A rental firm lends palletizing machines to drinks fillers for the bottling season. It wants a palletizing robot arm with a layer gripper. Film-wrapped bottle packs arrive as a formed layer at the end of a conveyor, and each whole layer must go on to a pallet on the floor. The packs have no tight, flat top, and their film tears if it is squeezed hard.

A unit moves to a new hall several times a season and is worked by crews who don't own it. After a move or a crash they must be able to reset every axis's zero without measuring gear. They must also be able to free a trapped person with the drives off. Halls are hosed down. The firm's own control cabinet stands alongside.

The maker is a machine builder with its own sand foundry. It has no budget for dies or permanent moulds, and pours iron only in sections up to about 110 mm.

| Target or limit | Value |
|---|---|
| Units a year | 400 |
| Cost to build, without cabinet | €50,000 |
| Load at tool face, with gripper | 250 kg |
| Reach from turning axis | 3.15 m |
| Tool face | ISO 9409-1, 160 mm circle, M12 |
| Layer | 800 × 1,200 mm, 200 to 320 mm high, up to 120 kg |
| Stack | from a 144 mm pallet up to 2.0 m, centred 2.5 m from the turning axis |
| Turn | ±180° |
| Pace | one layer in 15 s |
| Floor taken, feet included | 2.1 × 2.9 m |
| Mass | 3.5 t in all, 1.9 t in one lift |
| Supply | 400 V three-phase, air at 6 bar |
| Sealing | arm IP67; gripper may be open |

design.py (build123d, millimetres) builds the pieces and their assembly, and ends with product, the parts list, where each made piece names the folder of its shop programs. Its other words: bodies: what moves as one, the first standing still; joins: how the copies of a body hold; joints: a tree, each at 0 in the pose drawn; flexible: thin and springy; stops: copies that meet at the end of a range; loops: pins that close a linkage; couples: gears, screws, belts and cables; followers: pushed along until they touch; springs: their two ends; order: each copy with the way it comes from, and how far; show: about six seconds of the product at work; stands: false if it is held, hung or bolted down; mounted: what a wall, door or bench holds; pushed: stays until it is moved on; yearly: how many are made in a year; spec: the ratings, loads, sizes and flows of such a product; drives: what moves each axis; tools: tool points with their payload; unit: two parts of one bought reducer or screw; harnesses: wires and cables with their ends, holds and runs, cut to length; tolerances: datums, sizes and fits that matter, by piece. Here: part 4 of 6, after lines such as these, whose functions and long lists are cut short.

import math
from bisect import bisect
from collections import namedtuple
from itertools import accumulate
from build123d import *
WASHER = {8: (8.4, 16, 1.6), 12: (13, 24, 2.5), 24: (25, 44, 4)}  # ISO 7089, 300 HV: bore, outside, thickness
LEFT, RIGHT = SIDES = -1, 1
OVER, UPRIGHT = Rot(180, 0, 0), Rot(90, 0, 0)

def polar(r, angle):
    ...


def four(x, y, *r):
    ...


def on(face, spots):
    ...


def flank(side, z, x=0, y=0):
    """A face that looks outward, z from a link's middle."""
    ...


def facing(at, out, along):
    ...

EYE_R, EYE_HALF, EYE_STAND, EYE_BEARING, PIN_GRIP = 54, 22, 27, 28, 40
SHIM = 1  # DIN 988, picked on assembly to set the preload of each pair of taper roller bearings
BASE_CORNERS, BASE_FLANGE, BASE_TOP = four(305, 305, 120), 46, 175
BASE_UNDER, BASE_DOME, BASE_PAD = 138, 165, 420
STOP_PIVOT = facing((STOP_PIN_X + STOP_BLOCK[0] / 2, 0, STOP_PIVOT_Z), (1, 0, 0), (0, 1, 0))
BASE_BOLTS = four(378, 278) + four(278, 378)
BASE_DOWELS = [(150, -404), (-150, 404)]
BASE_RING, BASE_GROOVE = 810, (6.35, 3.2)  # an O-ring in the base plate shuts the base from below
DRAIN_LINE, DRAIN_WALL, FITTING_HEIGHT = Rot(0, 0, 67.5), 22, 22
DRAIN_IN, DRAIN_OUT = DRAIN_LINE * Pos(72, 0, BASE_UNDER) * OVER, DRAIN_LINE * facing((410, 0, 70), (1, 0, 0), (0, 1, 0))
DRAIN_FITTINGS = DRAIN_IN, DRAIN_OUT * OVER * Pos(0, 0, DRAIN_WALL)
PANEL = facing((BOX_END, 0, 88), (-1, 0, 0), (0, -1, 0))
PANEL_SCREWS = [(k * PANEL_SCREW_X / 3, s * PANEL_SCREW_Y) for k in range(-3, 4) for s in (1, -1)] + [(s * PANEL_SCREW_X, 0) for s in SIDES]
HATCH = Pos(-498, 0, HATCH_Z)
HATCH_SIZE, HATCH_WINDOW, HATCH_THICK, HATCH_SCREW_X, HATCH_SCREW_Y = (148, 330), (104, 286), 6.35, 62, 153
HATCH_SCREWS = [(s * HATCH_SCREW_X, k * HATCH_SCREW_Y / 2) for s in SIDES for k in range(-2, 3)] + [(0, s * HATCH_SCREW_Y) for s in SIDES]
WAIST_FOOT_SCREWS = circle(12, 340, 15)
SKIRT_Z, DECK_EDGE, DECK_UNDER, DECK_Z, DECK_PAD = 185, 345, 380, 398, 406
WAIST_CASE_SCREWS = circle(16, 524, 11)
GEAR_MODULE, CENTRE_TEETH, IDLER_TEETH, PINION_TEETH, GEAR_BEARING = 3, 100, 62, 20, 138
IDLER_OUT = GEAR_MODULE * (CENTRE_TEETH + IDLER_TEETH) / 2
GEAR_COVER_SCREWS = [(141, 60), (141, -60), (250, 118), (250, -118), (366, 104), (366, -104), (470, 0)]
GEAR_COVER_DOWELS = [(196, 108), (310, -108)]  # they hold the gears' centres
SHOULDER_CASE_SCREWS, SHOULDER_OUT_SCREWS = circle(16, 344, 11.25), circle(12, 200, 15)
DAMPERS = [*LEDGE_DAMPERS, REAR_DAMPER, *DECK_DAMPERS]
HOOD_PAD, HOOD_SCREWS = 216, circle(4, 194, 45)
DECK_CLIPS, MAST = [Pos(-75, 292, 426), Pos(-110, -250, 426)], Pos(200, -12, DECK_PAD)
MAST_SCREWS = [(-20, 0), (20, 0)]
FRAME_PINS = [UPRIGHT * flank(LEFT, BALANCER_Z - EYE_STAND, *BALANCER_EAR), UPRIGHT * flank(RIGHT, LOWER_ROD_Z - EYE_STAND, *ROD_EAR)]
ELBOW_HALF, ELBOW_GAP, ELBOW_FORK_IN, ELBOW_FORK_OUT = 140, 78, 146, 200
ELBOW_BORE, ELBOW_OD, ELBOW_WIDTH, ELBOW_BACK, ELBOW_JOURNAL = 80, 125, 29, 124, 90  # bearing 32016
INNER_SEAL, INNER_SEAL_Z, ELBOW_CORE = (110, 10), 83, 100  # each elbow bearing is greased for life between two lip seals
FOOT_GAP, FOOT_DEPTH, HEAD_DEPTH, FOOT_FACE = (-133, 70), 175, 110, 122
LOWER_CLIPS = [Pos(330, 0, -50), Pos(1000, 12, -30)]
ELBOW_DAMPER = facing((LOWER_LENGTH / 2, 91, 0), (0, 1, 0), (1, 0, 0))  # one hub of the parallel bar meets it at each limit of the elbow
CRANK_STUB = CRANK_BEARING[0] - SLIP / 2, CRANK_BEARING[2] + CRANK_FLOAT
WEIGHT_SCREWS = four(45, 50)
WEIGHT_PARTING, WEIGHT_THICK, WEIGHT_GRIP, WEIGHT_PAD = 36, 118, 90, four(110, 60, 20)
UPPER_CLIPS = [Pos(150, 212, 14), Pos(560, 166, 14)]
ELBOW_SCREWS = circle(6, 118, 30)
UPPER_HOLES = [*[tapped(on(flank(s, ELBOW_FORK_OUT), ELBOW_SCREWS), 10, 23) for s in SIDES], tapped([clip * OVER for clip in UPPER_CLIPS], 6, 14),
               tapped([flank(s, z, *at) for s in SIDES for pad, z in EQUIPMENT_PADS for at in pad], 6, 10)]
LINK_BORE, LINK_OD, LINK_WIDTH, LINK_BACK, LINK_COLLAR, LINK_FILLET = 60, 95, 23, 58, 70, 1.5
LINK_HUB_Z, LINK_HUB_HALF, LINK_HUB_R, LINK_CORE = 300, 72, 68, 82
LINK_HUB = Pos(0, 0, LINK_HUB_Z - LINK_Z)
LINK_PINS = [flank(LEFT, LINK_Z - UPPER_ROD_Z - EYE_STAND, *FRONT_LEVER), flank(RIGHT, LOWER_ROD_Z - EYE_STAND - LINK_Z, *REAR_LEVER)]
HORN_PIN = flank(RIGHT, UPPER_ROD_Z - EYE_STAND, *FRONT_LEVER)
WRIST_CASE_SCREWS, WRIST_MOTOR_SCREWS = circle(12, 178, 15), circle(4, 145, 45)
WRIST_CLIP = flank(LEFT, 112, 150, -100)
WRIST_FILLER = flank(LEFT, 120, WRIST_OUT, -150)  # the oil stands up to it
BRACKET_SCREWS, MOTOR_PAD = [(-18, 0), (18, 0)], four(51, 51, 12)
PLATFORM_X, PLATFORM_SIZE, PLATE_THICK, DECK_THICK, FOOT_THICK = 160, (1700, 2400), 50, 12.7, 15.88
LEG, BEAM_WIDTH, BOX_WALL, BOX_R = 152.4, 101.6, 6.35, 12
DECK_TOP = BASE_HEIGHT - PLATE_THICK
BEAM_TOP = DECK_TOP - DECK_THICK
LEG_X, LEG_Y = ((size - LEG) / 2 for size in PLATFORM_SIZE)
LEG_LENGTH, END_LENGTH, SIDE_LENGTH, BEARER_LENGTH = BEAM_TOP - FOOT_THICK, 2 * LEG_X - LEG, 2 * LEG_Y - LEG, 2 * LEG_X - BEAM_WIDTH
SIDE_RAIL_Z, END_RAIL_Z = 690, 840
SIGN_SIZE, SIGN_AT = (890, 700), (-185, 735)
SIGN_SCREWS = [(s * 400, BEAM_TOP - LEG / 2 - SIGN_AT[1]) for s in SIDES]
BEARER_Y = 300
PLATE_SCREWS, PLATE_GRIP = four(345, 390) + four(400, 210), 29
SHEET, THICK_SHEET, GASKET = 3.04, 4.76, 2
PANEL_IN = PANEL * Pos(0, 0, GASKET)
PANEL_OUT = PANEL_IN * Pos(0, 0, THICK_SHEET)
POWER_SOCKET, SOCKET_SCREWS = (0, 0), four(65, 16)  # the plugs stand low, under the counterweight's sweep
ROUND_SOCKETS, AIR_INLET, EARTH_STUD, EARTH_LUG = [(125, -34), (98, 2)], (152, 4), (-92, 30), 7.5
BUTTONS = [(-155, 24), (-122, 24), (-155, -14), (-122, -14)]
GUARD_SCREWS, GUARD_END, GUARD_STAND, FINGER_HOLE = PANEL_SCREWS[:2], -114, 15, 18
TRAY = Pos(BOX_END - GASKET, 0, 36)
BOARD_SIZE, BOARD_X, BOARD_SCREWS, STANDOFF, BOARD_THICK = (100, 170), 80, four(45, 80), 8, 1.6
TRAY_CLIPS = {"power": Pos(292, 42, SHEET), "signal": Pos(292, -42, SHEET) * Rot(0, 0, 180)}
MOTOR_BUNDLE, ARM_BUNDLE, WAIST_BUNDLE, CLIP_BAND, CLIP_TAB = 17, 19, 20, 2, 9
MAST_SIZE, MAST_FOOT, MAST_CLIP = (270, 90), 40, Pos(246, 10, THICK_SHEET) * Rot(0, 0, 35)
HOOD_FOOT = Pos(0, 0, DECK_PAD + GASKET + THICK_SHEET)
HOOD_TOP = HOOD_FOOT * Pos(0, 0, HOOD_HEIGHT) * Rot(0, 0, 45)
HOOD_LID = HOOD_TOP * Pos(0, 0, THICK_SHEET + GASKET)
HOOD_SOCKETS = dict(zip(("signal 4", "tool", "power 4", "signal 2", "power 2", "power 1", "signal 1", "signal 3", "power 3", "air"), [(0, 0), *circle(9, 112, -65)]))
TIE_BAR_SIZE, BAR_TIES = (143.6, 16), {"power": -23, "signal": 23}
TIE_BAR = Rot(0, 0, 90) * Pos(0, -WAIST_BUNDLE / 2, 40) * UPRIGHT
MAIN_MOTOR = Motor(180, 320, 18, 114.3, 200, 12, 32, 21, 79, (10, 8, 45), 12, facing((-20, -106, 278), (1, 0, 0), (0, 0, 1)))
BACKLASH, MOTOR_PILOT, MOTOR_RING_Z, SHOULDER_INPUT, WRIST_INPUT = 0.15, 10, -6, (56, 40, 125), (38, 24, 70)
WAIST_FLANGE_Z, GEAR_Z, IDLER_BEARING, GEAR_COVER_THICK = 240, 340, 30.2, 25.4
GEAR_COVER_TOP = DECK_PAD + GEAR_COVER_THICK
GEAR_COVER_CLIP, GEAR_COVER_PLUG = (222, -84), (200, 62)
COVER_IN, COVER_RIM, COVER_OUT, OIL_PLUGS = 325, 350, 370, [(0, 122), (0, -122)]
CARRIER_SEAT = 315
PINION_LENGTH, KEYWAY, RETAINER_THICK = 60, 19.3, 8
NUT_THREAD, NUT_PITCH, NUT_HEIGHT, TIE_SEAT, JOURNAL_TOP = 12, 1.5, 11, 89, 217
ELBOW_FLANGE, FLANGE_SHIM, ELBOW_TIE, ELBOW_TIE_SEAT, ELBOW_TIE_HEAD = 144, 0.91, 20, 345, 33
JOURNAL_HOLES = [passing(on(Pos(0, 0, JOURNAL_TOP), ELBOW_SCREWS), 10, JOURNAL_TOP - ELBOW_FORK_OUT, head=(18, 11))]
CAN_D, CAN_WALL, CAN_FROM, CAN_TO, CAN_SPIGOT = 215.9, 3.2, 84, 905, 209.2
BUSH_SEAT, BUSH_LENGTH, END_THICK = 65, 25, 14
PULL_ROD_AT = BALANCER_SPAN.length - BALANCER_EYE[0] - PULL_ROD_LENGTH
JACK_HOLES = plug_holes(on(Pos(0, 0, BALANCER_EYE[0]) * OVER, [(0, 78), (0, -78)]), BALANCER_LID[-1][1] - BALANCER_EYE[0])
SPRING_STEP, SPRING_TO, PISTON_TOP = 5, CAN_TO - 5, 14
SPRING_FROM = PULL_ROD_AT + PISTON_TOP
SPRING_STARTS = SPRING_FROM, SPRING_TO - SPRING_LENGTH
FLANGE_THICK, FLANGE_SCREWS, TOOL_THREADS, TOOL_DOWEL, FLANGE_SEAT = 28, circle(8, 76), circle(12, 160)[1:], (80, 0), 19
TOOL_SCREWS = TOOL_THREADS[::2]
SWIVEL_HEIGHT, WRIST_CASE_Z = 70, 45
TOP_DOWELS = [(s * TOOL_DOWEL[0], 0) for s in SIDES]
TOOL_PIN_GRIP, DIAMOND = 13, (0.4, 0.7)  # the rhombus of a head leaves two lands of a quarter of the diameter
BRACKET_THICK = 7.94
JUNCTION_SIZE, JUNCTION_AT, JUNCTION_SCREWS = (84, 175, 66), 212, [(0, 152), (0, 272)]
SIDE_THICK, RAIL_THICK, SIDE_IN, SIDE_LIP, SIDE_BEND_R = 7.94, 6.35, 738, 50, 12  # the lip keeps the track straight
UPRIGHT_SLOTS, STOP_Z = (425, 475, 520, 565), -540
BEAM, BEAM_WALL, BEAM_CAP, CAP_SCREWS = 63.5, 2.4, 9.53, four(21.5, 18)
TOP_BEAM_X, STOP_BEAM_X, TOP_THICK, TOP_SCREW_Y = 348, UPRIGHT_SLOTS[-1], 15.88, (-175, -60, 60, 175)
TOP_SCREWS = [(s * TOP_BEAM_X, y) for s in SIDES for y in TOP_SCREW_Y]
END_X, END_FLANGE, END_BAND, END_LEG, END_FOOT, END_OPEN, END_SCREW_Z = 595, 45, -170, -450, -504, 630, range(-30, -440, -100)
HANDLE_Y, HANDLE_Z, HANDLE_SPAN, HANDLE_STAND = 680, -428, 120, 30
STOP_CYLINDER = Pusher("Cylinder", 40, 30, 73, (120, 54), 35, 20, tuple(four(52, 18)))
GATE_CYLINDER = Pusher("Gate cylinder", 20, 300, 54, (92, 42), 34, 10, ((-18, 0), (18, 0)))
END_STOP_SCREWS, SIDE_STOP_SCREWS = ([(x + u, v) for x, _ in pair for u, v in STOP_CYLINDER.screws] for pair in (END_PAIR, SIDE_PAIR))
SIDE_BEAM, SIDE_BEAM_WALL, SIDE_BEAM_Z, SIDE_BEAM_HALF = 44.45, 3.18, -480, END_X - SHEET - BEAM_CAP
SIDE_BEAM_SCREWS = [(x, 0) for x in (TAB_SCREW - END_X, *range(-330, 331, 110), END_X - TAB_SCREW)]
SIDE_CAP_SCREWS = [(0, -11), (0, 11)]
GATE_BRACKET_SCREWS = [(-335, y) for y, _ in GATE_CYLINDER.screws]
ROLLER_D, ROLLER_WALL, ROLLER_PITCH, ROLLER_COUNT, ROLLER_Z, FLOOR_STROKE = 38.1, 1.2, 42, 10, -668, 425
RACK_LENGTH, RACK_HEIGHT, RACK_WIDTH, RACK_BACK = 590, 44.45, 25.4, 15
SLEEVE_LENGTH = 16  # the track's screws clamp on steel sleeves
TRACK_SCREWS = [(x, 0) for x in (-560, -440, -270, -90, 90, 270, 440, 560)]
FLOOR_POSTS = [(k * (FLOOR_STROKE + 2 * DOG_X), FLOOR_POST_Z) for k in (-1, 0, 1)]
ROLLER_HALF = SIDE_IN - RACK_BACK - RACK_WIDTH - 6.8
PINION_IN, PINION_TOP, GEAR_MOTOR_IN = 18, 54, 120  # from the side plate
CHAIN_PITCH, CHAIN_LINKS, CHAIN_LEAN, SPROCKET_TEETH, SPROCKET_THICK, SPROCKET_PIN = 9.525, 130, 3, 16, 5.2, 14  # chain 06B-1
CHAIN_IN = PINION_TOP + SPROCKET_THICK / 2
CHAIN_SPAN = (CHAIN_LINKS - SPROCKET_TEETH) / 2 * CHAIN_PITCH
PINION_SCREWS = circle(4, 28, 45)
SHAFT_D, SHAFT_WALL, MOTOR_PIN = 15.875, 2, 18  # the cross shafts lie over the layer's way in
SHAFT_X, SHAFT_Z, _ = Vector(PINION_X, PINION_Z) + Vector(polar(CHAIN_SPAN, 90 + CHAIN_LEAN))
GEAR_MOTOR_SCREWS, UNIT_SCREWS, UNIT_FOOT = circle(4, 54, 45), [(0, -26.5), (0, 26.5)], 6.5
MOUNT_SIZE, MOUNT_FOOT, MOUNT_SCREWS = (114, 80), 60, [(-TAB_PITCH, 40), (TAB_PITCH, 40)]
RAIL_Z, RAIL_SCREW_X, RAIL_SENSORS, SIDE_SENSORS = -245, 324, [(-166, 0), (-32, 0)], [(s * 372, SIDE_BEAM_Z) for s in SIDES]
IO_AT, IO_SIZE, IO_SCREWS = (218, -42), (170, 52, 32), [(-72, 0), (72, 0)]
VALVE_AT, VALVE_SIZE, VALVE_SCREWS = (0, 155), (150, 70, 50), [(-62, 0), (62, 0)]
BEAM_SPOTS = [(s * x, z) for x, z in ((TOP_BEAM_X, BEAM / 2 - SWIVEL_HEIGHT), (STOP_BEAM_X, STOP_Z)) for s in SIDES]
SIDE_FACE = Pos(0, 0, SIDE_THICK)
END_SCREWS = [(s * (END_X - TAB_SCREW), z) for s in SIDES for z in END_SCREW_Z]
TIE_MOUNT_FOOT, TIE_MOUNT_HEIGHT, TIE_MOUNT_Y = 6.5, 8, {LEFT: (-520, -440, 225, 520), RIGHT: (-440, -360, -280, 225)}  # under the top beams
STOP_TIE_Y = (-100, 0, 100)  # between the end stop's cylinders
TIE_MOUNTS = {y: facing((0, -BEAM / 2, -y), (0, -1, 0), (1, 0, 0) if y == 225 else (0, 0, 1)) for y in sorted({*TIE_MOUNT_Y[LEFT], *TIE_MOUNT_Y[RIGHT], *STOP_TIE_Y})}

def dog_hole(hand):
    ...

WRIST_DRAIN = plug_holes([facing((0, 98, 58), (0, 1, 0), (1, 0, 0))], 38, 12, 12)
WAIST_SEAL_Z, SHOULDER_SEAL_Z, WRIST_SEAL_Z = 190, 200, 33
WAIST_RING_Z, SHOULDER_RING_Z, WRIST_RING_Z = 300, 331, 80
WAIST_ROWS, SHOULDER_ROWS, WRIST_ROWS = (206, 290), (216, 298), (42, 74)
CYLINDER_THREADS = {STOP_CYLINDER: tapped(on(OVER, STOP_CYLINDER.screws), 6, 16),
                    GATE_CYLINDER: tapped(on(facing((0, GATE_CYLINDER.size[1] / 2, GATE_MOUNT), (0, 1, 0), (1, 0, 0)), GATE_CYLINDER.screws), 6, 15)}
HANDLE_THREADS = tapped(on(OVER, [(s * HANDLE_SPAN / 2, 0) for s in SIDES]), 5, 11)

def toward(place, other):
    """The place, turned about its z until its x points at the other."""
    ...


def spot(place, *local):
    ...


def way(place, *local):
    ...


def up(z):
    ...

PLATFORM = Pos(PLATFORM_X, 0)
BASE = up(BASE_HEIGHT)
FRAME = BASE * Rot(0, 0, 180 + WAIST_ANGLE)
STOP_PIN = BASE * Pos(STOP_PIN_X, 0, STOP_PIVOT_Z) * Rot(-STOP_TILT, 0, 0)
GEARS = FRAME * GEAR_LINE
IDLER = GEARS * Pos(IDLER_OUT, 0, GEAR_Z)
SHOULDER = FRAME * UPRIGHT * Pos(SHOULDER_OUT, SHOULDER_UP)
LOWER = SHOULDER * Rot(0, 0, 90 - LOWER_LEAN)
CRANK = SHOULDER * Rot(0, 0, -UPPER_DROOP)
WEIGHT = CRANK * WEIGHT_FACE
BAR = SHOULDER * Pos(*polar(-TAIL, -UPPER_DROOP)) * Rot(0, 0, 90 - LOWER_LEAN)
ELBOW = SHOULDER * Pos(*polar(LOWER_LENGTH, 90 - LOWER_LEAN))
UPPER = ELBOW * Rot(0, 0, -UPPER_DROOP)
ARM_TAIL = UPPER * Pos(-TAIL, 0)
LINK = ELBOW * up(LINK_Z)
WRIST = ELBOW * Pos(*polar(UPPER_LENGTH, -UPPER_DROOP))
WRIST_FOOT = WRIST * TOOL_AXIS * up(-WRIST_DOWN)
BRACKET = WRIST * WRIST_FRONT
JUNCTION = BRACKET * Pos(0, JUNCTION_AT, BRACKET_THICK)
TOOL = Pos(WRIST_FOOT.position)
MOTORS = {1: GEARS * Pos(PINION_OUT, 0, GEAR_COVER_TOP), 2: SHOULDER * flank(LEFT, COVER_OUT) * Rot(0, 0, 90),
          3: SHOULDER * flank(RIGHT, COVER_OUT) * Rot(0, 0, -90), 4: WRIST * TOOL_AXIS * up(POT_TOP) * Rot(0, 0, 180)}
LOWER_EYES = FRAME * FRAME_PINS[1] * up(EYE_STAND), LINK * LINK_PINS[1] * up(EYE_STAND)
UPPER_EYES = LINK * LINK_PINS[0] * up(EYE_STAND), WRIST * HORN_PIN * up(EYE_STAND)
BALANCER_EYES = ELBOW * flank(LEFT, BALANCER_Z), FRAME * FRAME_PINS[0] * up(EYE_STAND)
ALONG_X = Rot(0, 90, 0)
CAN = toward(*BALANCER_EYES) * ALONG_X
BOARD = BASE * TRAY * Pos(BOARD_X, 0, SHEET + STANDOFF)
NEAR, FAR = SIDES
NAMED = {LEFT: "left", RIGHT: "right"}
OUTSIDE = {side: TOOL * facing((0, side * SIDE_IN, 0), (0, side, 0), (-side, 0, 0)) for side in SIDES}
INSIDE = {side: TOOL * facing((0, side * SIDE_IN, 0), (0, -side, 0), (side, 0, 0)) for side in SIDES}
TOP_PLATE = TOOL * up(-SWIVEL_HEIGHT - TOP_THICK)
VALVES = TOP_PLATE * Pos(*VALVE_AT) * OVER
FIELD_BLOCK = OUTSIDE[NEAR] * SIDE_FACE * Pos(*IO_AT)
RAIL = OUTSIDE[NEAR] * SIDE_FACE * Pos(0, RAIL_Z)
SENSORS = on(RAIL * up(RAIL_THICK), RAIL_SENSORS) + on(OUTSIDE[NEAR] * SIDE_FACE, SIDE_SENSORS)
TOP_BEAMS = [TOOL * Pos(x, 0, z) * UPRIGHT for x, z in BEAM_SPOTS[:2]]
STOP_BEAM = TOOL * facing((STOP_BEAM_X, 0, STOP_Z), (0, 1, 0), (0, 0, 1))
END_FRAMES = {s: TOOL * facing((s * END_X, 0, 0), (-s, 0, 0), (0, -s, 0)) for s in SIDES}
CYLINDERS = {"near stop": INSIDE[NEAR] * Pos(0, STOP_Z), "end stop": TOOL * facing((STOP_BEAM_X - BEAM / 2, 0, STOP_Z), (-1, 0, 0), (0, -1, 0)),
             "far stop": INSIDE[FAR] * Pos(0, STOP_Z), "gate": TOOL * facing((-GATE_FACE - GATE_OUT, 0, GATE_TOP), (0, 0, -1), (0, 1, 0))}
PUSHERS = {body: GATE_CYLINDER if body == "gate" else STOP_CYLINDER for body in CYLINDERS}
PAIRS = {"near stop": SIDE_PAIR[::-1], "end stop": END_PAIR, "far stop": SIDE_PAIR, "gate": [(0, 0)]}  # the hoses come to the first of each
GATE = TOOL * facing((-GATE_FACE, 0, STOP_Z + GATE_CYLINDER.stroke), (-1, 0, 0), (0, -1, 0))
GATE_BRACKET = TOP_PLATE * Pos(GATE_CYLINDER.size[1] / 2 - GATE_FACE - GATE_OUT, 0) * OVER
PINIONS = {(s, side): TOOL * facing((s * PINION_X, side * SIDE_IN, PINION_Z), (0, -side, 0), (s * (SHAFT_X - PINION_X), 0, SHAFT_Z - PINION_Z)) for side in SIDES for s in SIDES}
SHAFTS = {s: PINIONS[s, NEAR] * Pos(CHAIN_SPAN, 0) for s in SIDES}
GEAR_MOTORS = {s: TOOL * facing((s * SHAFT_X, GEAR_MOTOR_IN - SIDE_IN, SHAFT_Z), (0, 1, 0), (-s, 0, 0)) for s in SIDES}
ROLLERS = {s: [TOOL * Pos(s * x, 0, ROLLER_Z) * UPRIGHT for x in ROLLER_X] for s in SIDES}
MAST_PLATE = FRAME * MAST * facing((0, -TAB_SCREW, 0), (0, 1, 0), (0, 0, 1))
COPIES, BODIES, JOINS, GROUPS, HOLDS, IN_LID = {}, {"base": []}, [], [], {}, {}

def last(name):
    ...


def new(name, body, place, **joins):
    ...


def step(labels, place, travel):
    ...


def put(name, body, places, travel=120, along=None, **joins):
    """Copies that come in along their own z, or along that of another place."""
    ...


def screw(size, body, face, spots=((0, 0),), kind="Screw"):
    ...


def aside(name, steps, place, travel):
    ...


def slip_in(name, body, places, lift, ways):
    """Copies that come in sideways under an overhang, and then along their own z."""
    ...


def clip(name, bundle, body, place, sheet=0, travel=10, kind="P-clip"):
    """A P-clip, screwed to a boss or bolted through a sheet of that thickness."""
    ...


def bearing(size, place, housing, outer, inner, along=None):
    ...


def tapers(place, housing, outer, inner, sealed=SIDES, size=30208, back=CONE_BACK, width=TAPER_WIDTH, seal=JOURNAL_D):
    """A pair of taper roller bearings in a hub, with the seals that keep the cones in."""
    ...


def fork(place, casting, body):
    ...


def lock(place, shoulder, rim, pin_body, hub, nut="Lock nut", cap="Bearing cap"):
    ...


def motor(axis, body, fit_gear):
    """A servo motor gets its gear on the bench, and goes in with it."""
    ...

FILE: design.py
def waist_pinion(place, rotor):
    tip = place * up(-MAIN_MOTOR.shoulder - PINION_LENGTH)
    return put("Waist pinion", rotor, tip, along=tip * OVER) + put("Pinion retainer", rotor, tip * OVER) + screw("M12x30", rotor, tip * OVER * up(RETAINER_THICK), kind="Bolt")


def input_pinion(name, sizes, size):
    return lambda place, rotor: put(name, rotor, place, along=place * OVER) + screw(size, rotor, place * up(-sizes[2]) * OVER)


def reducer(name, case, case_body, carrier, carrier_body, rows, seal_z, ring_z):
    return [new(f"{name} case", case_body, case), new(f"{name} carrier", carrier_body, carrier), *[new(f"{name} main bearing", case_body, case * up(z)) for z in rows],
            new(f"{name} lip seal", case_body, case * up(seal_z)), new(f"{name} O-ring", case_body, case * up(ring_z))]


def build_platform():
    steps, legs, top = [], {}, BEAM_TOP - LEG / 2
    for x, y in four(LEG_X, LEG_Y):
        steps += put("Platform foot", "base", PLATFORM * Pos(x, y))
        steps += put("Platform leg", "base", PLATFORM * Pos(x, y, FOOT_THICK + LEG_LENGTH / 2), weld=last("Platform foot"))
        legs[x, y] = last("Platform leg")
    across, beams = Rot(0, 0, 90) * UPRIGHT, []
    for s in SIDES:
        for side_z, end_z in ((SIDE_RAIL_Z, END_RAIL_Z), (top, top)):
            steps += put("Platform side beam", "base", PLATFORM * Pos(s * LEG_X, 0, side_z) * UPRIGHT, 600, BASE, weld=[legs[s * LEG_X, t * LEG_Y] for t in SIDES])
            steps += put("Platform end beam", "base", PLATFORM * Pos(0, s * LEG_Y, end_z) * across, 600, BASE, weld=[legs[t * LEG_X, s * LEG_Y] for t in SIDES])
        beams.append(last("Platform side beam"))
    for s, deck in ((LEFT, up(DECK_TOP) * OVER), (RIGHT, up(BEAM_TOP))):
        steps += put("Platform bearer", "base", PLATFORM * Pos(0, s * BEARER_Y, top) * across, 200, BASE, weld=beams)
        steps += put("Platform deck", "base", PLATFORM * deck, along=BASE, weld=[*beams, last("Platform bearer")] + ["Platform deck-1"] * (s == RIGHT))
    for (x, y), leg in legs.items():
        steps += put("Lifting lug", "base", PLATFORM * facing((x, y, DECK_TOP), (0, y, 0), (-y, 0, 0)) * up(LEG / 2), weld=leg)
    sign = PLATFORM * UPRIGHT * Pos(*SIGN_AT, LEG_Y + BEAM_WIDTH / 2)
    steps += put("Sign panel", "base", sign, weld="Platform end beam-1") + screw("M8x20", "base", sign * up(SHEET), SIGN_SCREWS)
    steps += put("Base plate", "base", up(DECK_TOP)) + screw("M20x65", "base", up(DECK_TOP + PLATE_GRIP), PLATE_SCREWS)
    steps += put("Nut M20", "base", on(up(BEAM_TOP) * OVER, PLATE_SCREWS), 40)
    return steps + put("Dowel 16x40", "base", on(BASE * up(-21), BASE_DOWELS), press="Base plate-1") + put("Base O-ring", "base", BASE * up(-BASE_GROOVE[1] / 2))


def build_waist():
    parts = reducer("Waist", FRAME, "frame", BASE, "base", WAIST_ROWS, WAIST_SEAL_Z, WAIST_RING_Z) + [new("Centre gear", "centre gear", GEARS)]
    turret = put("Frame", "frame", FRAME) + put("Dowel 8x24", "frame", on(GEARS * up(DECK_PAD - 12), GEAR_COVER_DOWELS), 30, press="Frame-1")
    turret += step(parts, OVER, 250) + screw("M12x70", "frame", FRAME * up(WAIST_FLANGE_Z) * OVER, WAIST_CASE_SCREWS)
    turret += put("Base", "base", BASE, along=OVER) + screw("M16x65", "base", BASE * up(BASE_UNDER) * OVER, WAIST_FOOT_SCREWS)
    turret += put("Cable tube", "base", BASE, 450, OVER, glue="Base-1") + put("Shaft seal 120", "frame", FRAME * up(DECK_PAD - 12), 40, press="Frame-1")
    turret += put("Drain plug", "base", BASE * DRAIN_OUT, 20) + [one for place in DRAIN_FITTINGS for one in put("Hose fitting", "base", BASE * place, 40)]
    steps = aside("turret", turret, BASE, 100) + put("Stop pin", "stop pin", STOP_PIN, 80) + put("Stop pivot", "base", BASE * STOP_PIVOT, 90, press="Base-1")
    for name, z, lift in (("Washer M24", BASE_FLANGE - 4, 10), ("Bolt M24x90", BASE_FLANGE, 92)):
        steps += slip_in(name, "base", on(BASE * up(z), BASE_BOLTS), lift, [(0, y, 0) for _, y in BASE_BOLTS])
    wheel = put("Idler gear", "idler", IDLER * Rot(0, 0, 180 / IDLER_TEETH)) + bearing(3208, IDLER, "Idler gear-1", "idler", "frame", OVER)
    cover = put("Idler axle", "frame", IDLER) + aside("idler", wheel, BASE, 120) + put("Idler spacer", "frame", IDLER) + put("Gear cover", "frame", GEARS * up(DECK_PAD))
    cover += put("Lock nut", "frame", GEARS * Pos(IDLER_OUT, 0, GEAR_COVER_TOP))
    top = GEARS * up(GEAR_COVER_TOP)
    steps += aside("gear cover", cover, BASE, 150) + screw("M10x40", "frame", top, GEAR_COVER_SCREWS) + put("Oil plug", "frame", top * Pos(*GEAR_COVER_PLUG))
    steps += motor(1, "frame", waist_pinion)
    steps += put("Harness mast", "frame", MAST_PLATE, along=BASE) + screw("M6x16", "frame", FRAME * MAST * up(THICK_SHEET), MAST_SCREWS)
    return steps + [one for pad in DAMPERS for one in put("Damper", "frame", FRAME * pad, 20)]


def build_shoulder():
    arms = put("Lower arm", "lower arm", LOWER)
    for s in SIDES:
        seat = ELBOW * flank(s, INNER_SEAL_Z + INNER_SEAL[1])
        arms += put("Shaft seal 80", "lower arm", seat * OVER, 70, seat, press="Lower arm-1")
    arms += tapers(ELBOW, "Lower arm-1", "lower arm", "upper arm", SIDES, 32016, ELBOW_BACK, ELBOW_WIDTH, ELBOW_JOURNAL)
    arms += bearing(6216, LOWER * up(FOOT_FACE - CRANK_STUB[1]), "Lower arm-1", "lower arm", "crank") + put("Crank", "crank", CRANK, 300)
    arms += put("Damper", "lower arm", LOWER * ELBOW_DAMPER, 20)
    steps = aside("lower arm and crank", arms, BASE, 500)
    for axis, s, link, body in ((2, LEFT, LOWER, "lower arm"), (3, RIGHT, CRANK, "crank")):
        case, carrier = SHOULDER * flank(s, 0), link * flank(s, 0)
        steps += step(reducer("Shoulder", case, "frame", carrier, body, SHOULDER_ROWS, SHOULDER_SEAL_Z, SHOULDER_RING_Z), case, 150)
        steps += screw("M16x160", body, carrier * up(CARRIER_SEAT), SHOULDER_OUT_SCREWS) + put("Gearbox cover", "frame", case)
        steps += put("Washer M12", "frame", on(case * up(COVER_RIM), SHOULDER_CASE_SCREWS)) + screw("M12x80", "frame", case * up(COVER_RIM + WASHER[12][2]), SHOULDER_CASE_SCREWS)
        steps += put("Oil plug", "frame", on(case * up(COVER_OUT), OIL_PLUGS))
        steps += motor(axis, "frame", input_pinion("Shoulder input gear", SHOULDER_INPUT, "M12x65"))
    return steps + put("Counterweight", "crank", WEIGHT) + screw("M20x120", "crank", WEIGHT * up(WEIGHT_GRIP), WEIGHT_SCREWS)


def build_arm():
    bar = put("Parallel bar", "parallel bar", BAR) + tapers(BAR, "Parallel bar-1", "parallel bar", "crank") + tapers(ARM_TAIL, "Parallel bar-1", "parallel bar", "upper arm")
    steps = aside("parallel bar", bar, BAR * ALONG_X, 250) + fork(BAR, "Crank-1", "crank")
    arm = put("Upper arm", "upper arm", UPPER) + tapers(WRIST, "Upper arm-1", "upper arm", "wrist")
    steps += aside("upper arm", arm, UPPER * Rot(-90, 0, 0), 300)
    steps += put("Elbow shaft", "upper arm", UPPER * flank(LEFT, 0), 400) + put("Shim ring 70", "upper arm", UPPER * up(ELBOW_BACK - SHIM))
    steps += put("Flange shim", "upper arm", UPPER * up(ELBOW_FORK_OUT)) + put("Link journal", "upper arm", UPPER, 400) + screw("M20x200", "upper arm", UPPER * up(ELBOW_TIE_SEAT))
    for s in SIDES:
        steps += screw("M10x25", "upper arm", UPPER * flank(s, JOURNAL_TOP - JOURNAL_HOLES[0].head[1]), ELBOW_SCREWS)
    return steps + fork(ARM_TAIL, "Upper arm-1", "upper arm")


def build_wrist():
    pinned = put("Tool flange", "gripper", TOOL, along=OVER) + put("Diamond pin 12x24", "gripper", TOOL * Pos(*TOOL_DOWEL, TOOL_PIN_GRIP) * OVER, press="Tool flange-1")
    wrist = put("Wrist housing", "wrist", WRIST) + put("Eye pin", "wrist", WRIST * HORN_PIN, press="Wrist housing-1")
    wrist += step(reducer("Wrist", WRIST_FOOT, "wrist", TOOL, "gripper", WRIST_ROWS, WRIST_SEAL_Z, WRIST_RING_Z), OVER, 80)
    wrist += screw("M8x40", "wrist", WRIST_FOOT * up(WRIST_CASE_Z) * OVER, WRIST_CASE_SCREWS) + aside("tool flange", pinned, OVER, 120)
    wrist += screw("M10x30", "gripper", TOOL * up(FLANGE_SEAT) * OVER, FLANGE_SCREWS)
    wrist += motor(4, "wrist", input_pinion("Wrist input gear", WRIST_INPUT, "M6x40"))
    wrist += put("Drain plug", "wrist", WRIST_FOOT * WRIST_DRAIN.places[0], 20) + put("Oil plug", "wrist", WRIST * WRIST_FILLER, 20)
    box = put("Wrist bracket", "wrist", BRACKET) + put("Junction box", "wrist", JUNCTION)
    box += put("Button screw M6x20", "wrist", [place * OVER for place in on(BRACKET, JUNCTION_SCREWS)])
    wrist += aside("junction box", box, BRACKET, 80) + screw("M6x20", "wrist", BRACKET * up(BRACKET_THICK), BRACKET_SCREWS)
    return aside("wrist", wrist, WRIST * ALONG_X, 200) + fork(WRIST, "Wrist housing-1", "wrist")


def levelling_rod(body, eyes, pin_bodies):
    """The eyes are welded on in a jig that holds their bores at the arm's length."""
    ends = toward(*eyes), toward(*eyes[::-1])
    steps = put(body.capitalize(), body, ends[0] * ALONG_X)
    for end, pin_body in zip(ends, pin_bodies):
        steps += put("Rod eye", body, end, along=end * ALONG_X * OVER, weld=last(body.capitalize()))
        steps += bearing(22208, end * up(-EYE_BEARING / 2), last("Rod eye"), body, pin_body)
    return aside(body, steps, SHOULDER, 100)


def lock_eyes(eyes, pin_bodies, name):
    first = len(COPIES[name]) - 1
    return [one for k in (0, 1) for one in lock(eyes[k], EYE_BEARING / 2, EYE_HALF, pin_bodies[k], f"{name}-{first + k}")]


def build_linkage():
    steps = levelling_rod("upper rod", UPPER_EYES, ("link", "wrist"))
    link = put("Triangular link", "link", LINK) + tapers(LINK * LINK_HUB, "Triangular link-1", "link", "upper arm", [LEFT], 32012, LINK_BACK, LINK_WIDTH, LINK_COLLAR)
    link += [one for pin in LINK_PINS for one in put("Eye pin", "link", LINK * pin, press="Triangular link-1")]
    steps += aside("link", link, LINK, 180) + lock(LINK * LINK_HUB, LINK_BACK, LINK_HUB_HALF, "upper arm", "Triangular link-1", "Link lock nut", "Link cap")
    steps += lock_eyes(UPPER_EYES, ("link", "wrist"), "Rod eye")
    steps += [one for pin in FRAME_PINS for one in put("Eye pin", "frame", FRAME * pin, press="Frame-1")]
    return steps + levelling_rod("lower rod", LOWER_EYES, ("frame", "link")) + lock_eyes(LOWER_EYES, ("frame", "link"), "Rod eye")


def build_balancer():
    """Its end is welded in last, in a press."""
    def eye_on(piece, body, pin_body, eyes):
        eye = toward(*eyes)
        return put("Balancer eye", body, eye, along=eye * ALONG_X * OVER, weld=piece) + bearing(22208, eye * up(-EYE_BEARING / 2), last("Balancer eye"), body, pin_body)

    piston, back = CAN * up(PULL_ROD_AT), CAN * OVER
    steps = put("Balancer tube", "balancer", CAN) + put("Balancer lid", "balancer", CAN, along=back, weld="Balancer tube-1")
    steps += eye_on("Balancer lid-1", "balancer", "upper arm", BALANCER_EYES)
    pack = put("Balancer rod", "piston", piston) + put("Balancer piston", "piston", piston, along=back, weld="Balancer rod-1")
    pack += [{"put": [new("Guide band", "piston", piston)], "in_place": "wound"}]  # its scarf cut is not drawn
    for start in SPRING_STARTS:
        pack += put("Inner spring", "balancer", CAN * up(start + SPRING_STEP), 900) + put("Outer spring", "balancer", CAN * up(start), 900)
        if start == SPRING_FROM:
            pack += put("Spring guide", "spring guide", CAN * up((SPRING_FROM + SPRING_TO) / 2), 600)
    end = put("Balancer end", "balancer", CAN, weld="Balancer tube-1") + put("Rod bush", "balancer", CAN * up(CAN_TO + END_THICK - BUSH_LENGTH), press="Balancer end-1")
    steps += aside("spring pack", pack, CAN, 900) + aside("balancer end", end, CAN, 300) + eye_on("Balancer rod-1", "piston", "frame", BALANCER_EYES[::-1])
    steps += put("Oil plug", "balancer", [CAN * hole for hole in JACK_HOLES.places], 20)
    return aside("balancer", steps, BALANCER_EYES[0], 150) + lock_eyes(BALANCER_EYES, ("upper arm", "frame"), "Balancer eye")


def cylinders(body, along=None):
    name = PUSHERS[body].name
    return [one for place in on(CYLINDERS[body], PAIRS[body]) for one in step([new(f"{name} body", "gripper", place), new(f"{name} yoke", body, place)], along or place, 50)]


def stop(body, name, wall, size, screws):
    """A stop on its two guided cylinders, which are screwed on through a wall."""
    place = CYLINDERS[body]
    face = place * up(STOP_CYLINDER.length + STOP_CYLINDER.stroke + THICK_SHEET)
    steps = cylinders(body) + put(f"Screw {size}", "gripper", on(place * OVER * up(wall), screws), 80)
    return steps + put(name, body, face * OVER, 50, face) + screw("M6x12", body, face, screws, "Button screw")


def gate():
    yoke = CYLINDERS["gate"] * up(GATE_CYLINDER.length + GATE_CYLINDER.stroke + SHEET)
    heads = [CYLINDERS["gate"] * hole * up(THICK_SHEET) for hole in CYLINDER_THREADS[GATE_CYLINDER].places]
    steps = put("Gate bracket", "gripper", GATE_BRACKET) + screw("M8x20", "gripper", TOP_PLATE * OVER * up(THICK_SHEET), GATE_BRACKET_SCREWS)
    steps += cylinders("gate", GATE) + put("Screw M6x16", "gripper", heads, 18)
    return steps + put("Gate", "gate", GATE, along=yoke) + screw("M6x12", "gate", yoke, GATE_CYLINDER.screws, "Button screw")


def cross_beam(place):
    steps = put("Cross beam", "gripper", place)
    for side in SIDES:
        steps += put("Beam cap", "gripper", Pos(place.position) * UPRIGHT * flank(side, SIDE_IN - BEAM_CAP), weld=last("Cross beam"))
    return steps

def side_beam_ends(side, x):
    return [INSIDE[side] * Pos(s * x, SIDE_BEAM_Z, SIDE_BEAM / 2) * Rot(0, 90 * s, 0) for s in SIDES]


def side_beam(side):
    place = INSIDE[side] * Pos(0, SIDE_BEAM_Z)
    steps = put("Side beam", "gripper", place)
    steps += [one for cap in side_beam_ends(side, SIDE_BEAM_HALF) for one in put("Side beam cap", "gripper", cap, weld=last("Side beam"))]
    return aside(last("Side beam").lower(), steps, place, 60) + put("Screw M6x12", "gripper", on(place * up(SIDE_BEAM_WALL), SIDE_BEAM_SCREWS), 60)


def tie_mounts(name, number, beam, spots):
    steps = []
    for y in spots:
        place = beam * TIE_MOUNTS[y]
        steps += put("Tie mount", "gripper", place, 12, press=f"Cross beam-{number}")
        HOLDS[name, y] = {"tie": last("Tie mount"), "at": spot(place, 0, 0, TIE_MOUNT_HEIGHT + 6), "along": way(place, 1, 0, 0)}
    return steps


def pinion_body(s, side):
    return f"{NAMED[s]} {'near' if side == NEAR else 'far'} pinion"


def floor_pinion(s, side):
    place, body = PINIONS[s, side], pinion_body(s, side)
    steps = put("Floor pinion", body, place * up(PINION_IN)) + put("Plate sprocket", body, place * up(CHAIN_IN))
    steps += screw("M4x14", body, place * up(PINION_TOP + SPROCKET_THICK), PINION_SCREWS) + put("Pinion axle", "gripper", place)
    return aside(body, steps, place, 30) + screw("M8x20", "gripper", place * OVER * SIDE_FACE)


def carrier(s, side):
    """It slides on to its track from the end."""
    name, floor, place = f"{NAMED[s * side].capitalize()} carrier", f"{NAMED[s]} floor", INSIDE[side] * Pos(0, ROLLER_Z, RACK_BACK)
    steps = put(name, floor, place) + put("Dowel 8x24", floor, place * dog_hole(s * side).places[0] * up(-11), 20, press=last(name))
    return aside(last(name).lower(), steps, Rot(0, 90 * s, 0), RACK_LENGTH + 20)


def gripper_side(side):
    inside, track = INSIDE[side], INSIDE[side] * Pos(0, ROLLER_Z)
    steps = put("Side plate", "gripper", OUTSIDE[side]) + put("Track", "gripper", track)
    steps += put("Track sleeve", "gripper", on(track, TRACK_SCREWS), 30) + screw("M6x25", "gripper", track * up(SLEEVE_LENGTH), TRACK_SCREWS)
    steps += carrier(LEFT, side) + carrier(RIGHT, side) + side_beam(side)
    steps += put("Floor post", "gripper", on(inside, FLOOR_POSTS), 20) + screw("M8x20", "gripper", OUTSIDE[side] * SIDE_FACE, FLOOR_POSTS)
    post_at = inside * Pos(-side * UPRIGHT_SLOTS[0], STOP_Z)
    steps += put("Gate post", "gripper", post_at, 20) + put("Washer M12", "gripper", post_at * OVER * SIDE_FACE) + screw("M12x30", "gripper", post_at * OVER * up(SIDE_THICK + WASHER[12][2]))
    for s in SIDES:
        unit = inside * Pos(side * s * SHAFT_X, SHAFT_Z)
        steps += floor_pinion(s, side) + step([new("Bearing unit", "gripper", unit), new("Bearing insert", f"{NAMED[s]} shaft", unit)], unit, 40)
        steps += screw("M6x25", "gripper", unit * OVER * SIDE_FACE, UNIT_SCREWS) + put("Nyloc nut M6", "gripper", on(unit * up(UNIT_FOOT), UNIT_SCREWS), 16)
    return steps + stop("near stop" if side == NEAR else "far stop", "Side stop", SIDE_THICK, "M6x20", SIDE_STOP_SCREWS)


def floor_half(s):
    """Each tube is crimped into the grooves of its ends; it is drawn straight"""
    steps = []
    for k, place in enumerate(ROLLERS[s], 1):
        body = f"{NAMED[s]} roller {k}"
        roller = put("Roller", body, place) + [one for t in SIDES for one in put("Roller end", body, place * flank(t, ROLLER_HALF), 30, crimp=last("Roller"))]
        steps += aside(body, roller, INSIDE[NEAR], 30)
    return steps


def end_frame(s):
    """With the gear motor and the cross shaft of one half of the floor."""
    place, shaft = GEAR_MOTORS[s], f"{NAMED[s]} shaft"
    mount, sleeve, middle = place * Pos(SHAFT_X + SHEET - END_X, 0, -THICK_SHEET), SHAFTS[s] * up(GEAR_MOTOR_IN), SHAFTS[s] * up(SIDE_IN) * OVER
    foot = [mount * Pos(0, y, z) * ALONG_X for y, z in MOUNT_SCREWS]
    drive = put("Motor mount", "gripper", mount) + put("Screw M8x20", "gripper", [hole * up(THICK_SHEET) for hole in foot], 22)
    drive += step([new("Gear motor", "gripper", place), new("Gear motor shaft", shaft, sleeve)], place, 60) + screw("M5x12", "gripper", place * OVER * up(THICK_SHEET), GEAR_MOTOR_SCREWS)
    drive += put("Cross shaft", shaft, middle, 2 * SIDE_IN) + put("Spring pin", shaft, sleeve * up(-MOTOR_PIN) * ALONG_X, 40, press=last("Gear motor shaft"))
    for side in SIDES:
        seat = PINIONS[s, side] * Pos(CHAIN_SPAN, 0, CHAIN_IN)
        drive += put("Sprocket", shaft, seat, 90, seat * OVER) + put("Spring pin", shaft, seat * up(SPROCKET_PIN) * ALONG_X, 40, press=last("Sprocket"))
    steps = put("End frame", "gripper", END_FRAMES[s]) + aside(shaft, drive, END_FRAMES[s], 60)
    for name, z in (("Washer M8", SHEET), ("Nyloc nut M8", SHEET + WASHER[8][2])):
        steps += put(name, "gripper", [hole * OVER * up(z) for hole in foot], 16)
    if s == LEFT:
        handle = END_FRAMES[s] * Pos(-HANDLE_Y, HANDLE_Z) * Rot(0, 0, 90) * OVER
        steps += put("Handle", "gripper", handle) + put("Screw M5x12", "gripper", [handle * hole * up(SHEET) for hole in HANDLE_THREADS.places], 14)
    return aside(f"{NAMED[s]} end", steps, INSIDE[NEAR], 60)


def bolt_side(side):
    face = OUTSIDE[side] * SIDE_FACE
    caps = [(u - side * x, z + v) for x, z in (*BEAM_SPOTS[:2], BEAM_SPOTS[-1]) for u, v in CAP_SCREWS]
    steps = screw("M8x20", "gripper", face, caps) + screw("M8x25", "gripper", face, END_SCREWS)
    for web in side_beam_ends(side, END_X):
        steps += put("Washer M8", "gripper", on(web, SIDE_CAP_SCREWS), 16) + screw("M8x20", "gripper", web * up(WASHER[8][2]), SIDE_CAP_SCREWS)
    return steps + slip_in("Nyloc nut M8", "gripper", on(INSIDE[side] * up(SHEET), END_SCREWS), 16, [(-side * math.copysign(90, x), 0, 0) for x, _ in END_SCREWS])


def build_gripper():
    bridge = put("Top plate", "gripper", TOP_PLATE) + [one for s, beam in zip(SIDES, TOP_BEAMS) for one in aside(f"{NAMED[s]} beam", cross_beam(beam), TOOL, 30)]
    bridge += put("Screw M8x20", "gripper", on(TOP_PLATE * up(TOP_THICK + BEAM_WALL), TOP_SCREWS), 90)
    for name, place in zip(("Dowel 12x24", "Diamond pin 12x24"), on(TOP_PLATE * up(TOP_THICK - TOOL_PIN_GRIP), TOP_DOWELS)):
        bridge += put(name, "gripper", place, 30, press="Top plate-1")
    bridge += [one for k, (s, beam) in enumerate(zip(SIDES, TOP_BEAMS), 1) for one in tie_mounts(s, k, beam, TIE_MOUNT_Y[s])]
    bridge += gate() + put("Valve terminal", "gripper", VALVES) + screw("M6x50", "gripper", VALVES * up(VALVE_SIZE[2] - 12), VALVE_SCREWS)
    steps = gripper_side(NEAR) + floor_half(LEFT) + floor_half(RIGHT) + aside("bridge", bridge, INSIDE[NEAR], 60) + end_frame(LEFT) + end_frame(RIGHT)
    steps += aside("end stop", cross_beam(STOP_BEAM) + tie_mounts("stop", 3, STOP_BEAM, STOP_TIE_Y) + stop("end stop", "End stop", BEAM_WALL, "M6x16", END_STOP_SCREWS), INSIDE[NEAR], 60)
    steps += bolt_side(NEAR) + aside("far side", gripper_side(FAR), INSIDE[NEAR], 150) + bolt_side(FAR)
    steps += [{"put": [new("Chain", "gripper", place * up(CHAIN_IN))], "in_place": "opened"} for place in PINIONS.values()]
    steps += put("Sensor rail", "gripper", RAIL) + screw("M6x16", "gripper", RAIL * up(RAIL_THICK), [(s * RAIL_SCREW_X, 0) for s in SIDES])
    for place, wall in zip(SENSORS, [RAIL_THICK] * 2 + [SIDE_THICK + SIDE_BEAM] * 2):
        steps += step([new("Photo sensor", "gripper", place), new("Sensor lens", "gripper", place)], place, 70) + put("Sensor nut", "gripper", place * OVER * up(wall), 300)
    steps += put("Field block", "gripper", FIELD_BLOCK) + screw("M6x30", "gripper", FIELD_BLOCK * up(IO_SIZE[2] - 11), IO_SCREWS)
    swivel = step([new("Swivel rotor", "gripper", TOOL), new("Swivel ring", "wrist", WRIST_FOOT)], OVER, 60)
    steps, seats, ways = swivel + aside("gripper", steps, OVER, 120), on(TOP_PLATE * OVER, TOOL_SCREWS), [(800, 0, 0)] * len(TOOL_SCREWS)
    return steps + slip_in("Washer M12", "gripper", seats, 240, ways) + slip_in("Screw M12x110", "gripper", [seat * up(WASHER[12][2]) for seat in seats], 240, ways)


def build_connector_box():
    outside, inside, tray = BASE * PANEL_OUT, BASE * PANEL_IN, BASE * TRAY
    stud, socket = inside * Pos(*EARTH_STUD) * OVER, outside * Pos(*POWER_SOCKET)
    panel = put("Connector panel", "base", inside) + put("Board tray", "base", tray, along=inside * OVER, weld="Connector panel-1")
    panel += put("Earth stud", "base", stud, 30, weld="Connector panel-1") + put("Socket stud", "base", on(socket, SOCKET_SCREWS), 30, weld="Connector panel-1")
    for name, spots in (("Signal socket", ROUND_SOCKETS[:1]), ("Tool socket", ROUND_SOCKETS[1:]), ("Brake button", BUTTONS), ("Air inlet", [AIR_INLET])):
        panel += put(name, "base", on(outside, spots)) + put("Panel nut", "base", [place * OVER for place in on(inside, spots)], 50)
    panel += put("Washer M8", "base", stud, 30) + put("Serrated lock washer", "base", stud * up(WASHER[8][2]), 30)
    panel += [one for z in (EARTH_LUG - 5.2, EARTH_LUG + 1) for one in put("Nut M6", "base", stud * up(z), 30)]  # the earth lug lies between them
    panel += put("Board spacer", "base", on(BOARD * up(-STANDOFF), BOARD_SCREWS), 20) + put("Measurement board", "base", BOARD, 30)
    panel += screw("M3x14", "base", BOARD * up(BOARD_THICK), BOARD_SCREWS)
    panel += put("Socket gasket", "base", socket, 30) + put("Power socket", "base", socket * up(GASKET))
    panel += put("Nyloc nut M4", "base", on(socket * up(GASKET + 4), SOCKET_SCREWS), 30)
    panel += clip("power tray", WAIST_BUNDLE, "base", tray * TRAY_CLIPS["power"], SHEET, kind="Screen clip") + clip("signal tray", ARM_BUNDLE, "base", tray * TRAY_CLIPS["signal"], SHEET)
    steps = put("Panel gasket", "base", BASE * PANEL) + aside("connector panel", panel, outside, 340)
    steps += screw("M6x16", "base", outside, [at for at in PANEL_SCREWS if at not in GUARD_SCREWS], "Button screw") + put("Guard spacer", "base", on(outside, GUARD_SCREWS), 20)
    steps += put("Button guard", "base", outside * up(GUARD_STAND)) + screw("M6x12", "base", outside * up(GUARD_STAND + SHEET), GUARD_SCREWS, "Button screw")
    steps += put("Hatch gasket", "base", BASE * HATCH, 10) + put("Hatch", "base", BASE * HATCH * up(GASKET), 10)
    return steps + screw("M6x20", "base", BASE * HATCH * up(GASKET + HATCH_THICK), HATCH_SCREWS, "Button screw")


def build_hood():
    """The waist harnesses are drawn up the tube as the connector panel slides in, and tied. The lid is wired 100 above the hood; the tails coil as it goes down."""
    foot, top, lid = FRAME * HOOD_FOOT, FRAME * HOOD_TOP, FRAME * HOOD_LID
    hood = put("Hood tube", "frame", foot) + put("Tie bar", "frame", foot * TIE_BAR, 160, BASE, weld="Hood tube-1")
    hood += put("Hood flange", "frame", foot * OVER, weld="Hood tube-1") + put("Hood flange", "frame", top, weld="Hood tube-1")
    steps = put("Hood gasket", "frame", FRAME * up(DECK_PAD), 20) + aside("hood", hood, BASE, 40) + screw("M6x16", "frame", foot, HOOD_SCREWS)
    sockets = put("Hood lid", "frame", lid)
    for key, at in HOOD_SOCKETS.items():
        name = {"air": "Air inlet", "tool": "Tool socket", "signal": "Resolver socket", "power": "Supply socket"}[key.split()[0]]
        sockets += put(name, "frame", lid * Pos(*at, THICK_SHEET), 30) + put("Panel nut", "frame", lid * Pos(*at) * OVER, 30)
        IN_LID[key] = last(name)
    steps += put("Hood gasket", "frame", top * up(THICK_SHEET), 20) + aside("hood lid", sockets, BASE, 50)
    nuts = on(top * OVER, HOOD_SCREWS)
    return steps + screw("M6x20", "frame", lid * up(THICK_SHEET), HOOD_SCREWS) + slip_in("Nyloc nut M6", "frame", nuts, 14, [(at.position - top.position) / 4 for at in nuts])


def clip_harnesses():
    """Each clip is closed round its harness once that is laid; those in the arms are reached through the windows."""
    steps = []
    for axis, place in enumerate([GEARS * Pos(*GEAR_COVER_CLIP, GEAR_COVER_TOP), *[FRAME * pad * Rot(0, 0, 90) for pad in DECK_CLIPS]], 1):
        steps += clip(f"deck {axis}", MOTOR_BUNDLE, "frame", place)
    steps += clip("mast", ARM_BUNDLE, "frame", MAST_PLATE * MAST_CLIP, THICK_SHEET)
    for name, place in zip(("foot", "head"), LOWER_CLIPS):
        steps += clip(name, ARM_BUNDLE, "lower arm", LOWER * place, travel=190)
    for name, place in zip(("saddle", "forearm"), UPPER_CLIPS):
        steps += clip(name, ARM_BUNDLE, "upper arm", UPPER * place * Rot(0, 180, 0), travel=160)
    return steps + clip("wrist", ARM_BUNDLE, "wrist", WRIST * WRIST_CLIP)


STEPS = [one for build in (build_platform, build_waist, build_connector_box, build_hood, build_shoulder, build_arm, build_wrist, clip_harnesses, build_linkage, build_balancer,
                           build_gripper) for one in build()]

# ==== Wiring
# The cabinet, with drives, contactors and stop circuit, is left out: its cables end at the connector panel.
# "Waist power" and "Waist signal" go from the connector panel to the sockets of the cable hood, each in its own clip and tie.
# "Axis 1" to "Axis 4" are plugged at both ends, there and at the motors.
# 400 V from the drives, 14 A (43 A peak) for each of motors 1 to 3 and 4.8 A for motor 4: power socket, then an M23 power plug at hood and motor, earth on pin 3.
# 24 V, 1 A from the bus socket: measurement board (5 V, 3.3 V, cell) and brake buttons; the board answers by RS-485. In a rescue a battery can be plugged in there, on +24V and GND only: on RELEASE it would open all four brakes.
# 24 V, 3 A from the stop circuit (RELEASE), through the board's diodes to the four brakes; a stop cuts it with the drives.
# Resolvers and winding thermistors: board plugs J1 to J4, twisted pairs whose screens land on the board, then an A-coded M12 plug at hood and motor.
# Brakes: board plugs J1 to J4, then pins 5 and 6 of the M23 plugs, and a screened pair in each motor's power cable.
# 24 V, 12 A, fieldbus and air at 6 bar for the gripper: L-coded M12 sockets, which take no motor plug, and air inlets at panel and hood; then "Axis 4", junction box, swivel, field block.
# Field block: two gear motors with their own drivers and encoders (5.4 A each), four sensors, and the valve terminal, which reads the cylinders' switches and the air's pressure.
# The cabinet fuses every rail; the board has a 500 mA fuse of its own. Each motor has its own earth core, the base an earth stud.

BUS_NETS = ["+24V", "GND", "BUS_A", "BUS_B", "RELEASE", "GND"]
BUTTON_NETS = ["+24V"] * 4 + [f"BRAKE{axis}" for axis in MOTORS]
ON_BENCH = "Power socket-1"
TOOL_NETS, TOOL_PLUG = ["TOOL_24V", "TOOL_0V", "TOOL_A", "TOOL_B", "SCREEN"], "M12 power 5"
PLUGS = {"power": "M23 6", "signal": "M12 12", "tool": TOOL_PLUG}
TAIL_TURN, TAIL_RISE, TAIL_TOP = 50, 11, 20
COLOURS = "brown", "blue", "white", "black", "grey", "pink", "red", "violet", "orange"
MARKED = {"PE": "green-yellow", "SCREEN": "clear", "GND>SCREEN": "clear"}
AMPS = {"PE": 0, "SCREEN": 0, "GND>SCREEN": 0, "TOOL_24V": 12, "TOOL_0V": 12, "RELEASE": 3, "+24V": 1, "GND": 0.75, **{f"BRAKE{axis}": 0.75 for axis in MOTORS}}


def power_nets(axis):
    return [f"U{axis}", f"V{axis}", "PE", f"W{axis}"]


def power_rating(axis):
    """Square millimetres, the cable's diameter, amps."""
    return (1.5, 9.4, 4.8) if axis == 4 else (2.5, 10.8, 14)


def signal_nets(axis, screen="SCREEN"):
    """Two twisted pairs and their screen, twice."""
    return [f"SIN{axis}P", f"SIN{axis}N", f"COS{axis}P", f"COS{axis}N", screen, "EXC", "GND", f"PTC{axis}", "GND", screen]


def brake_nets(axis):
    return [f"BRAKE{axis}", "GND"]


def end(label, by, place, at=(0, 0, 0), out=(0, 0, 1), **more):
    return {"on": label, "by": by, "at": spot(place, *at), "out": way(place, *out), **({"keyed": "by label"} if by[0] == "M" else {}), **more}


def board_end(number):
    return {"board": "Measurement board-1", "ref": f"J{number}", "keyed": "by label and lead length"}


def led(place, *points):
    return [spot(place, *point) for point in points]


def cable(kind, d, first, second, nets, amps=0.1, pin=1, pair=()):
    """A pair is two more cores of 0.5 mm2."""
    colours = [MARKED.get(net) or COLOURS[k] for k, net in enumerate(nets)] + ["grey 0.5 mm2", "pink 0.5 mm2"]
    cores = [[net, str(pin + k), str(pin + k), colours[k], AMPS.get(net, amps)] for k, net in enumerate([*nets, *pair])]
    return {"kind": kind, "d": d, "from": first, "to": second, "cores": cores}


def singles(kind, first, second, nets, amps=0.1, pins=(1, 1), loads=AMPS):
    return [[net, f"{first}.{pins[0] + k}", f"{second}.{pins[1] + k}", f"{kind} {MARKED.get(net, COLOURS[k])}", loads.get(net, amps)] for k, net in enumerate(nets)]


def hose(d, first, second):
    return {"kind": f"PU air hose {d} mm", "d": d, "from": first, "to": second}


def harness(name, after, ends, runs, cables, **ties):
    """A run is (start, points, finish) and may go on with its cover."""
    holds = {key: {**HOLDS, **ties}[key] for run in runs for key in run[0:3:2] if key not in ends}
    ways = [{"via": [start, length, *points, finish], **({"cover": cover[0]} if cover else {})} for (start, points, finish, *cover), length in zip(runs, CUT_LENGTHS[name], strict=True)]
    return {"name": name, **({"after": after} if after else {}), "ends": ends, "holds": holds, "runs": ways, "cables": cables}


def in_lid(key):
    return FRAME * HOOD_LID * Pos(*HOOD_SOCKETS[key], THICK_SHEET)


def under_lid(key, by, pitch, y=0):
    return end(IN_LID[key], by, in_lid(key), (0, y, -16), (0, 0, -1), row=way(in_lid(key), 1, 0, 0), pitch=pitch)


def tail(name, key, r):
    """From the tie bar to a socket of the lid, on a helix of that radius."""
    x, y = HOOD_SOCKETS[key]
    turn = TAIL_TURN * (1 if x or y else 2)
    return "bar", led(FRAME * HOOD_TOP, *[(*polar(r, math.degrees(math.atan2(y, x)) - k * turn), -TAIL_TOP - k * TAIL_RISE) for k in (3, 2, 1)]), name


def waist_harness(kind, ends, tails, cables, wires, lead_cover, *cover):
    """Loose single cores and thin screened cables, which bear 500 degrees a metre or more, hang on axis 1 for 0.36 m."""
    tray, y = f"{kind} tray", -BAR_TIES[kind]
    bar = {"tie": "Tie bar-1", "at": spot(FRAME * HOOD_FOOT * TIE_BAR, BAR_TIES[kind], 0, -WAIST_BUNDLE / 2), "along": [0, 0, 1], "after": "@hood"}
    runs = [*[(key, [], tray, lead_cover) for key in ends if "hood" not in key], (tray, led(BASE, (-70, y, 50), (0, y, 120)), "bar", *cover), *tails]
    return harness(f"Waist {kind}", ON_BENCH, ends, runs, cables, bar=bar) | {"wires": wires}


def waist_power():
    """The motors' cores lie in tinned copper braid, which the bare clip on the tray earths."""
    ends, tails, wires = {}, [], []
    for axis in MOTORS:
        (mm2, _, amps), key = power_rating(axis), f"power {axis}"
        ends[key] = end("Power socket-1", "ferrule", BASE * PANEL_OUT, (28 * axis - 70, POWER_SOCKET[1] + 6, GASKET - 26), (0, 0, -1), row=[0, 1, 0], pitch=6)
        ends[f"hood {key}"] = under_lid(key, "ferrule", 4.5, -3)
        tails.append((*tail(f"hood {key}", key, 52), "ties"))
        wires += singles(f"{mm2 if axis == 4 else 4} mm2 flex 600 V", key, f"hood {key}", power_nets(axis), amps)
    return waist_harness("power", ends, tails, [], wires, "grey braid", "grey braid")


def waist_signal():
    ends, tails, cables, wires = {}, [], [], []
    for axis in MOTORS:
        board, signal, brake, nets = f"board {axis}", f"hood signal {axis}", f"hood brake {axis}", signal_nets(axis, "GND>SCREEN")
        ends |= {board: board_end(axis), signal: under_lid(f"signal {axis}", "solder", 1.6), brake: under_lid(f"power {axis}", "ferrule", 4.5, 5)}
        tails += [tail(signal, f"signal {axis}", 30 if axis == 4 else 52), tail(brake, f"power {axis}", 44)]
        cables += [cable("2x2x0.14 screened robot cable", 4, board, signal, nets[k:k + 5], pin=k + 1) for k in (0, 5)]
        wires += singles("0.5 mm2 flex 600 V", board, brake, brake_nets(axis), pins=(11, 5))
    ends |= {"user": end("Tool socket-1", "solder", BASE * PANEL_OUT, (*ROUND_SOCKETS[1], -16), (0, 0, -1)), "hood tool": under_lid("tool", "solder", 3.8)}
    wires += singles("2.5 mm2 flex 600 V", "user", "hood tool", TOOL_NETS[:2])
    cables.append(cable("2x0.14 screened robot cable", 3.3, "user", "hood tool", TOOL_NETS[2:], pin=3))
    return waist_harness("signal", ends, [*tails, tail("hood tool", "tool", 52)], cables, wires, "ties")


def waist_hoses():
    inward = 0, 0, -1
    air = {"a": end("Air inlet-1", "fitting", BASE * PANEL_OUT, (*AIR_INLET, -22), inward), "b": end(IN_LID["air"], "fitting", in_lid("air"), (0, 0, -22), inward)}
    drain = {key: end(f"Hose fitting-{k}", "fitting", BASE * place, (0, 0, FITTING_HEIGHT)) for k, (key, place) in enumerate(zip("ab", DRAIN_FITTINGS), 1)}
    return [harness("Waist air", ON_BENCH, air, [("a", led(BASE, (-300, -140, 70), (-70, -60, 40), (-12, 0, 135), (-30, 6, 290), (-30, 26, 400)), "b")], [hose(8, "a", "b")]),
            harness("Oil drain", "Hose fitting-2", drain, [("a", [], "b")], [{"kind": "PA12 oil hose 10 mm", "d": 10, "from": "a", "to": "b"}])]


def hood_plug(key, toward=None):
    """Angled plugs, but for the one in the middle."""
    place = in_lid(key)
    out = toward or way(FRAME * HOOD_LID, *Vector(HOOD_SOCKETS[key]).normalized()) if any(HOOD_SOCKETS[key]) else None
    return end(IN_LID[key], PLUGS[key.split()[0]], place, (0, 0, 20), **({"exit": out} if out else {}))
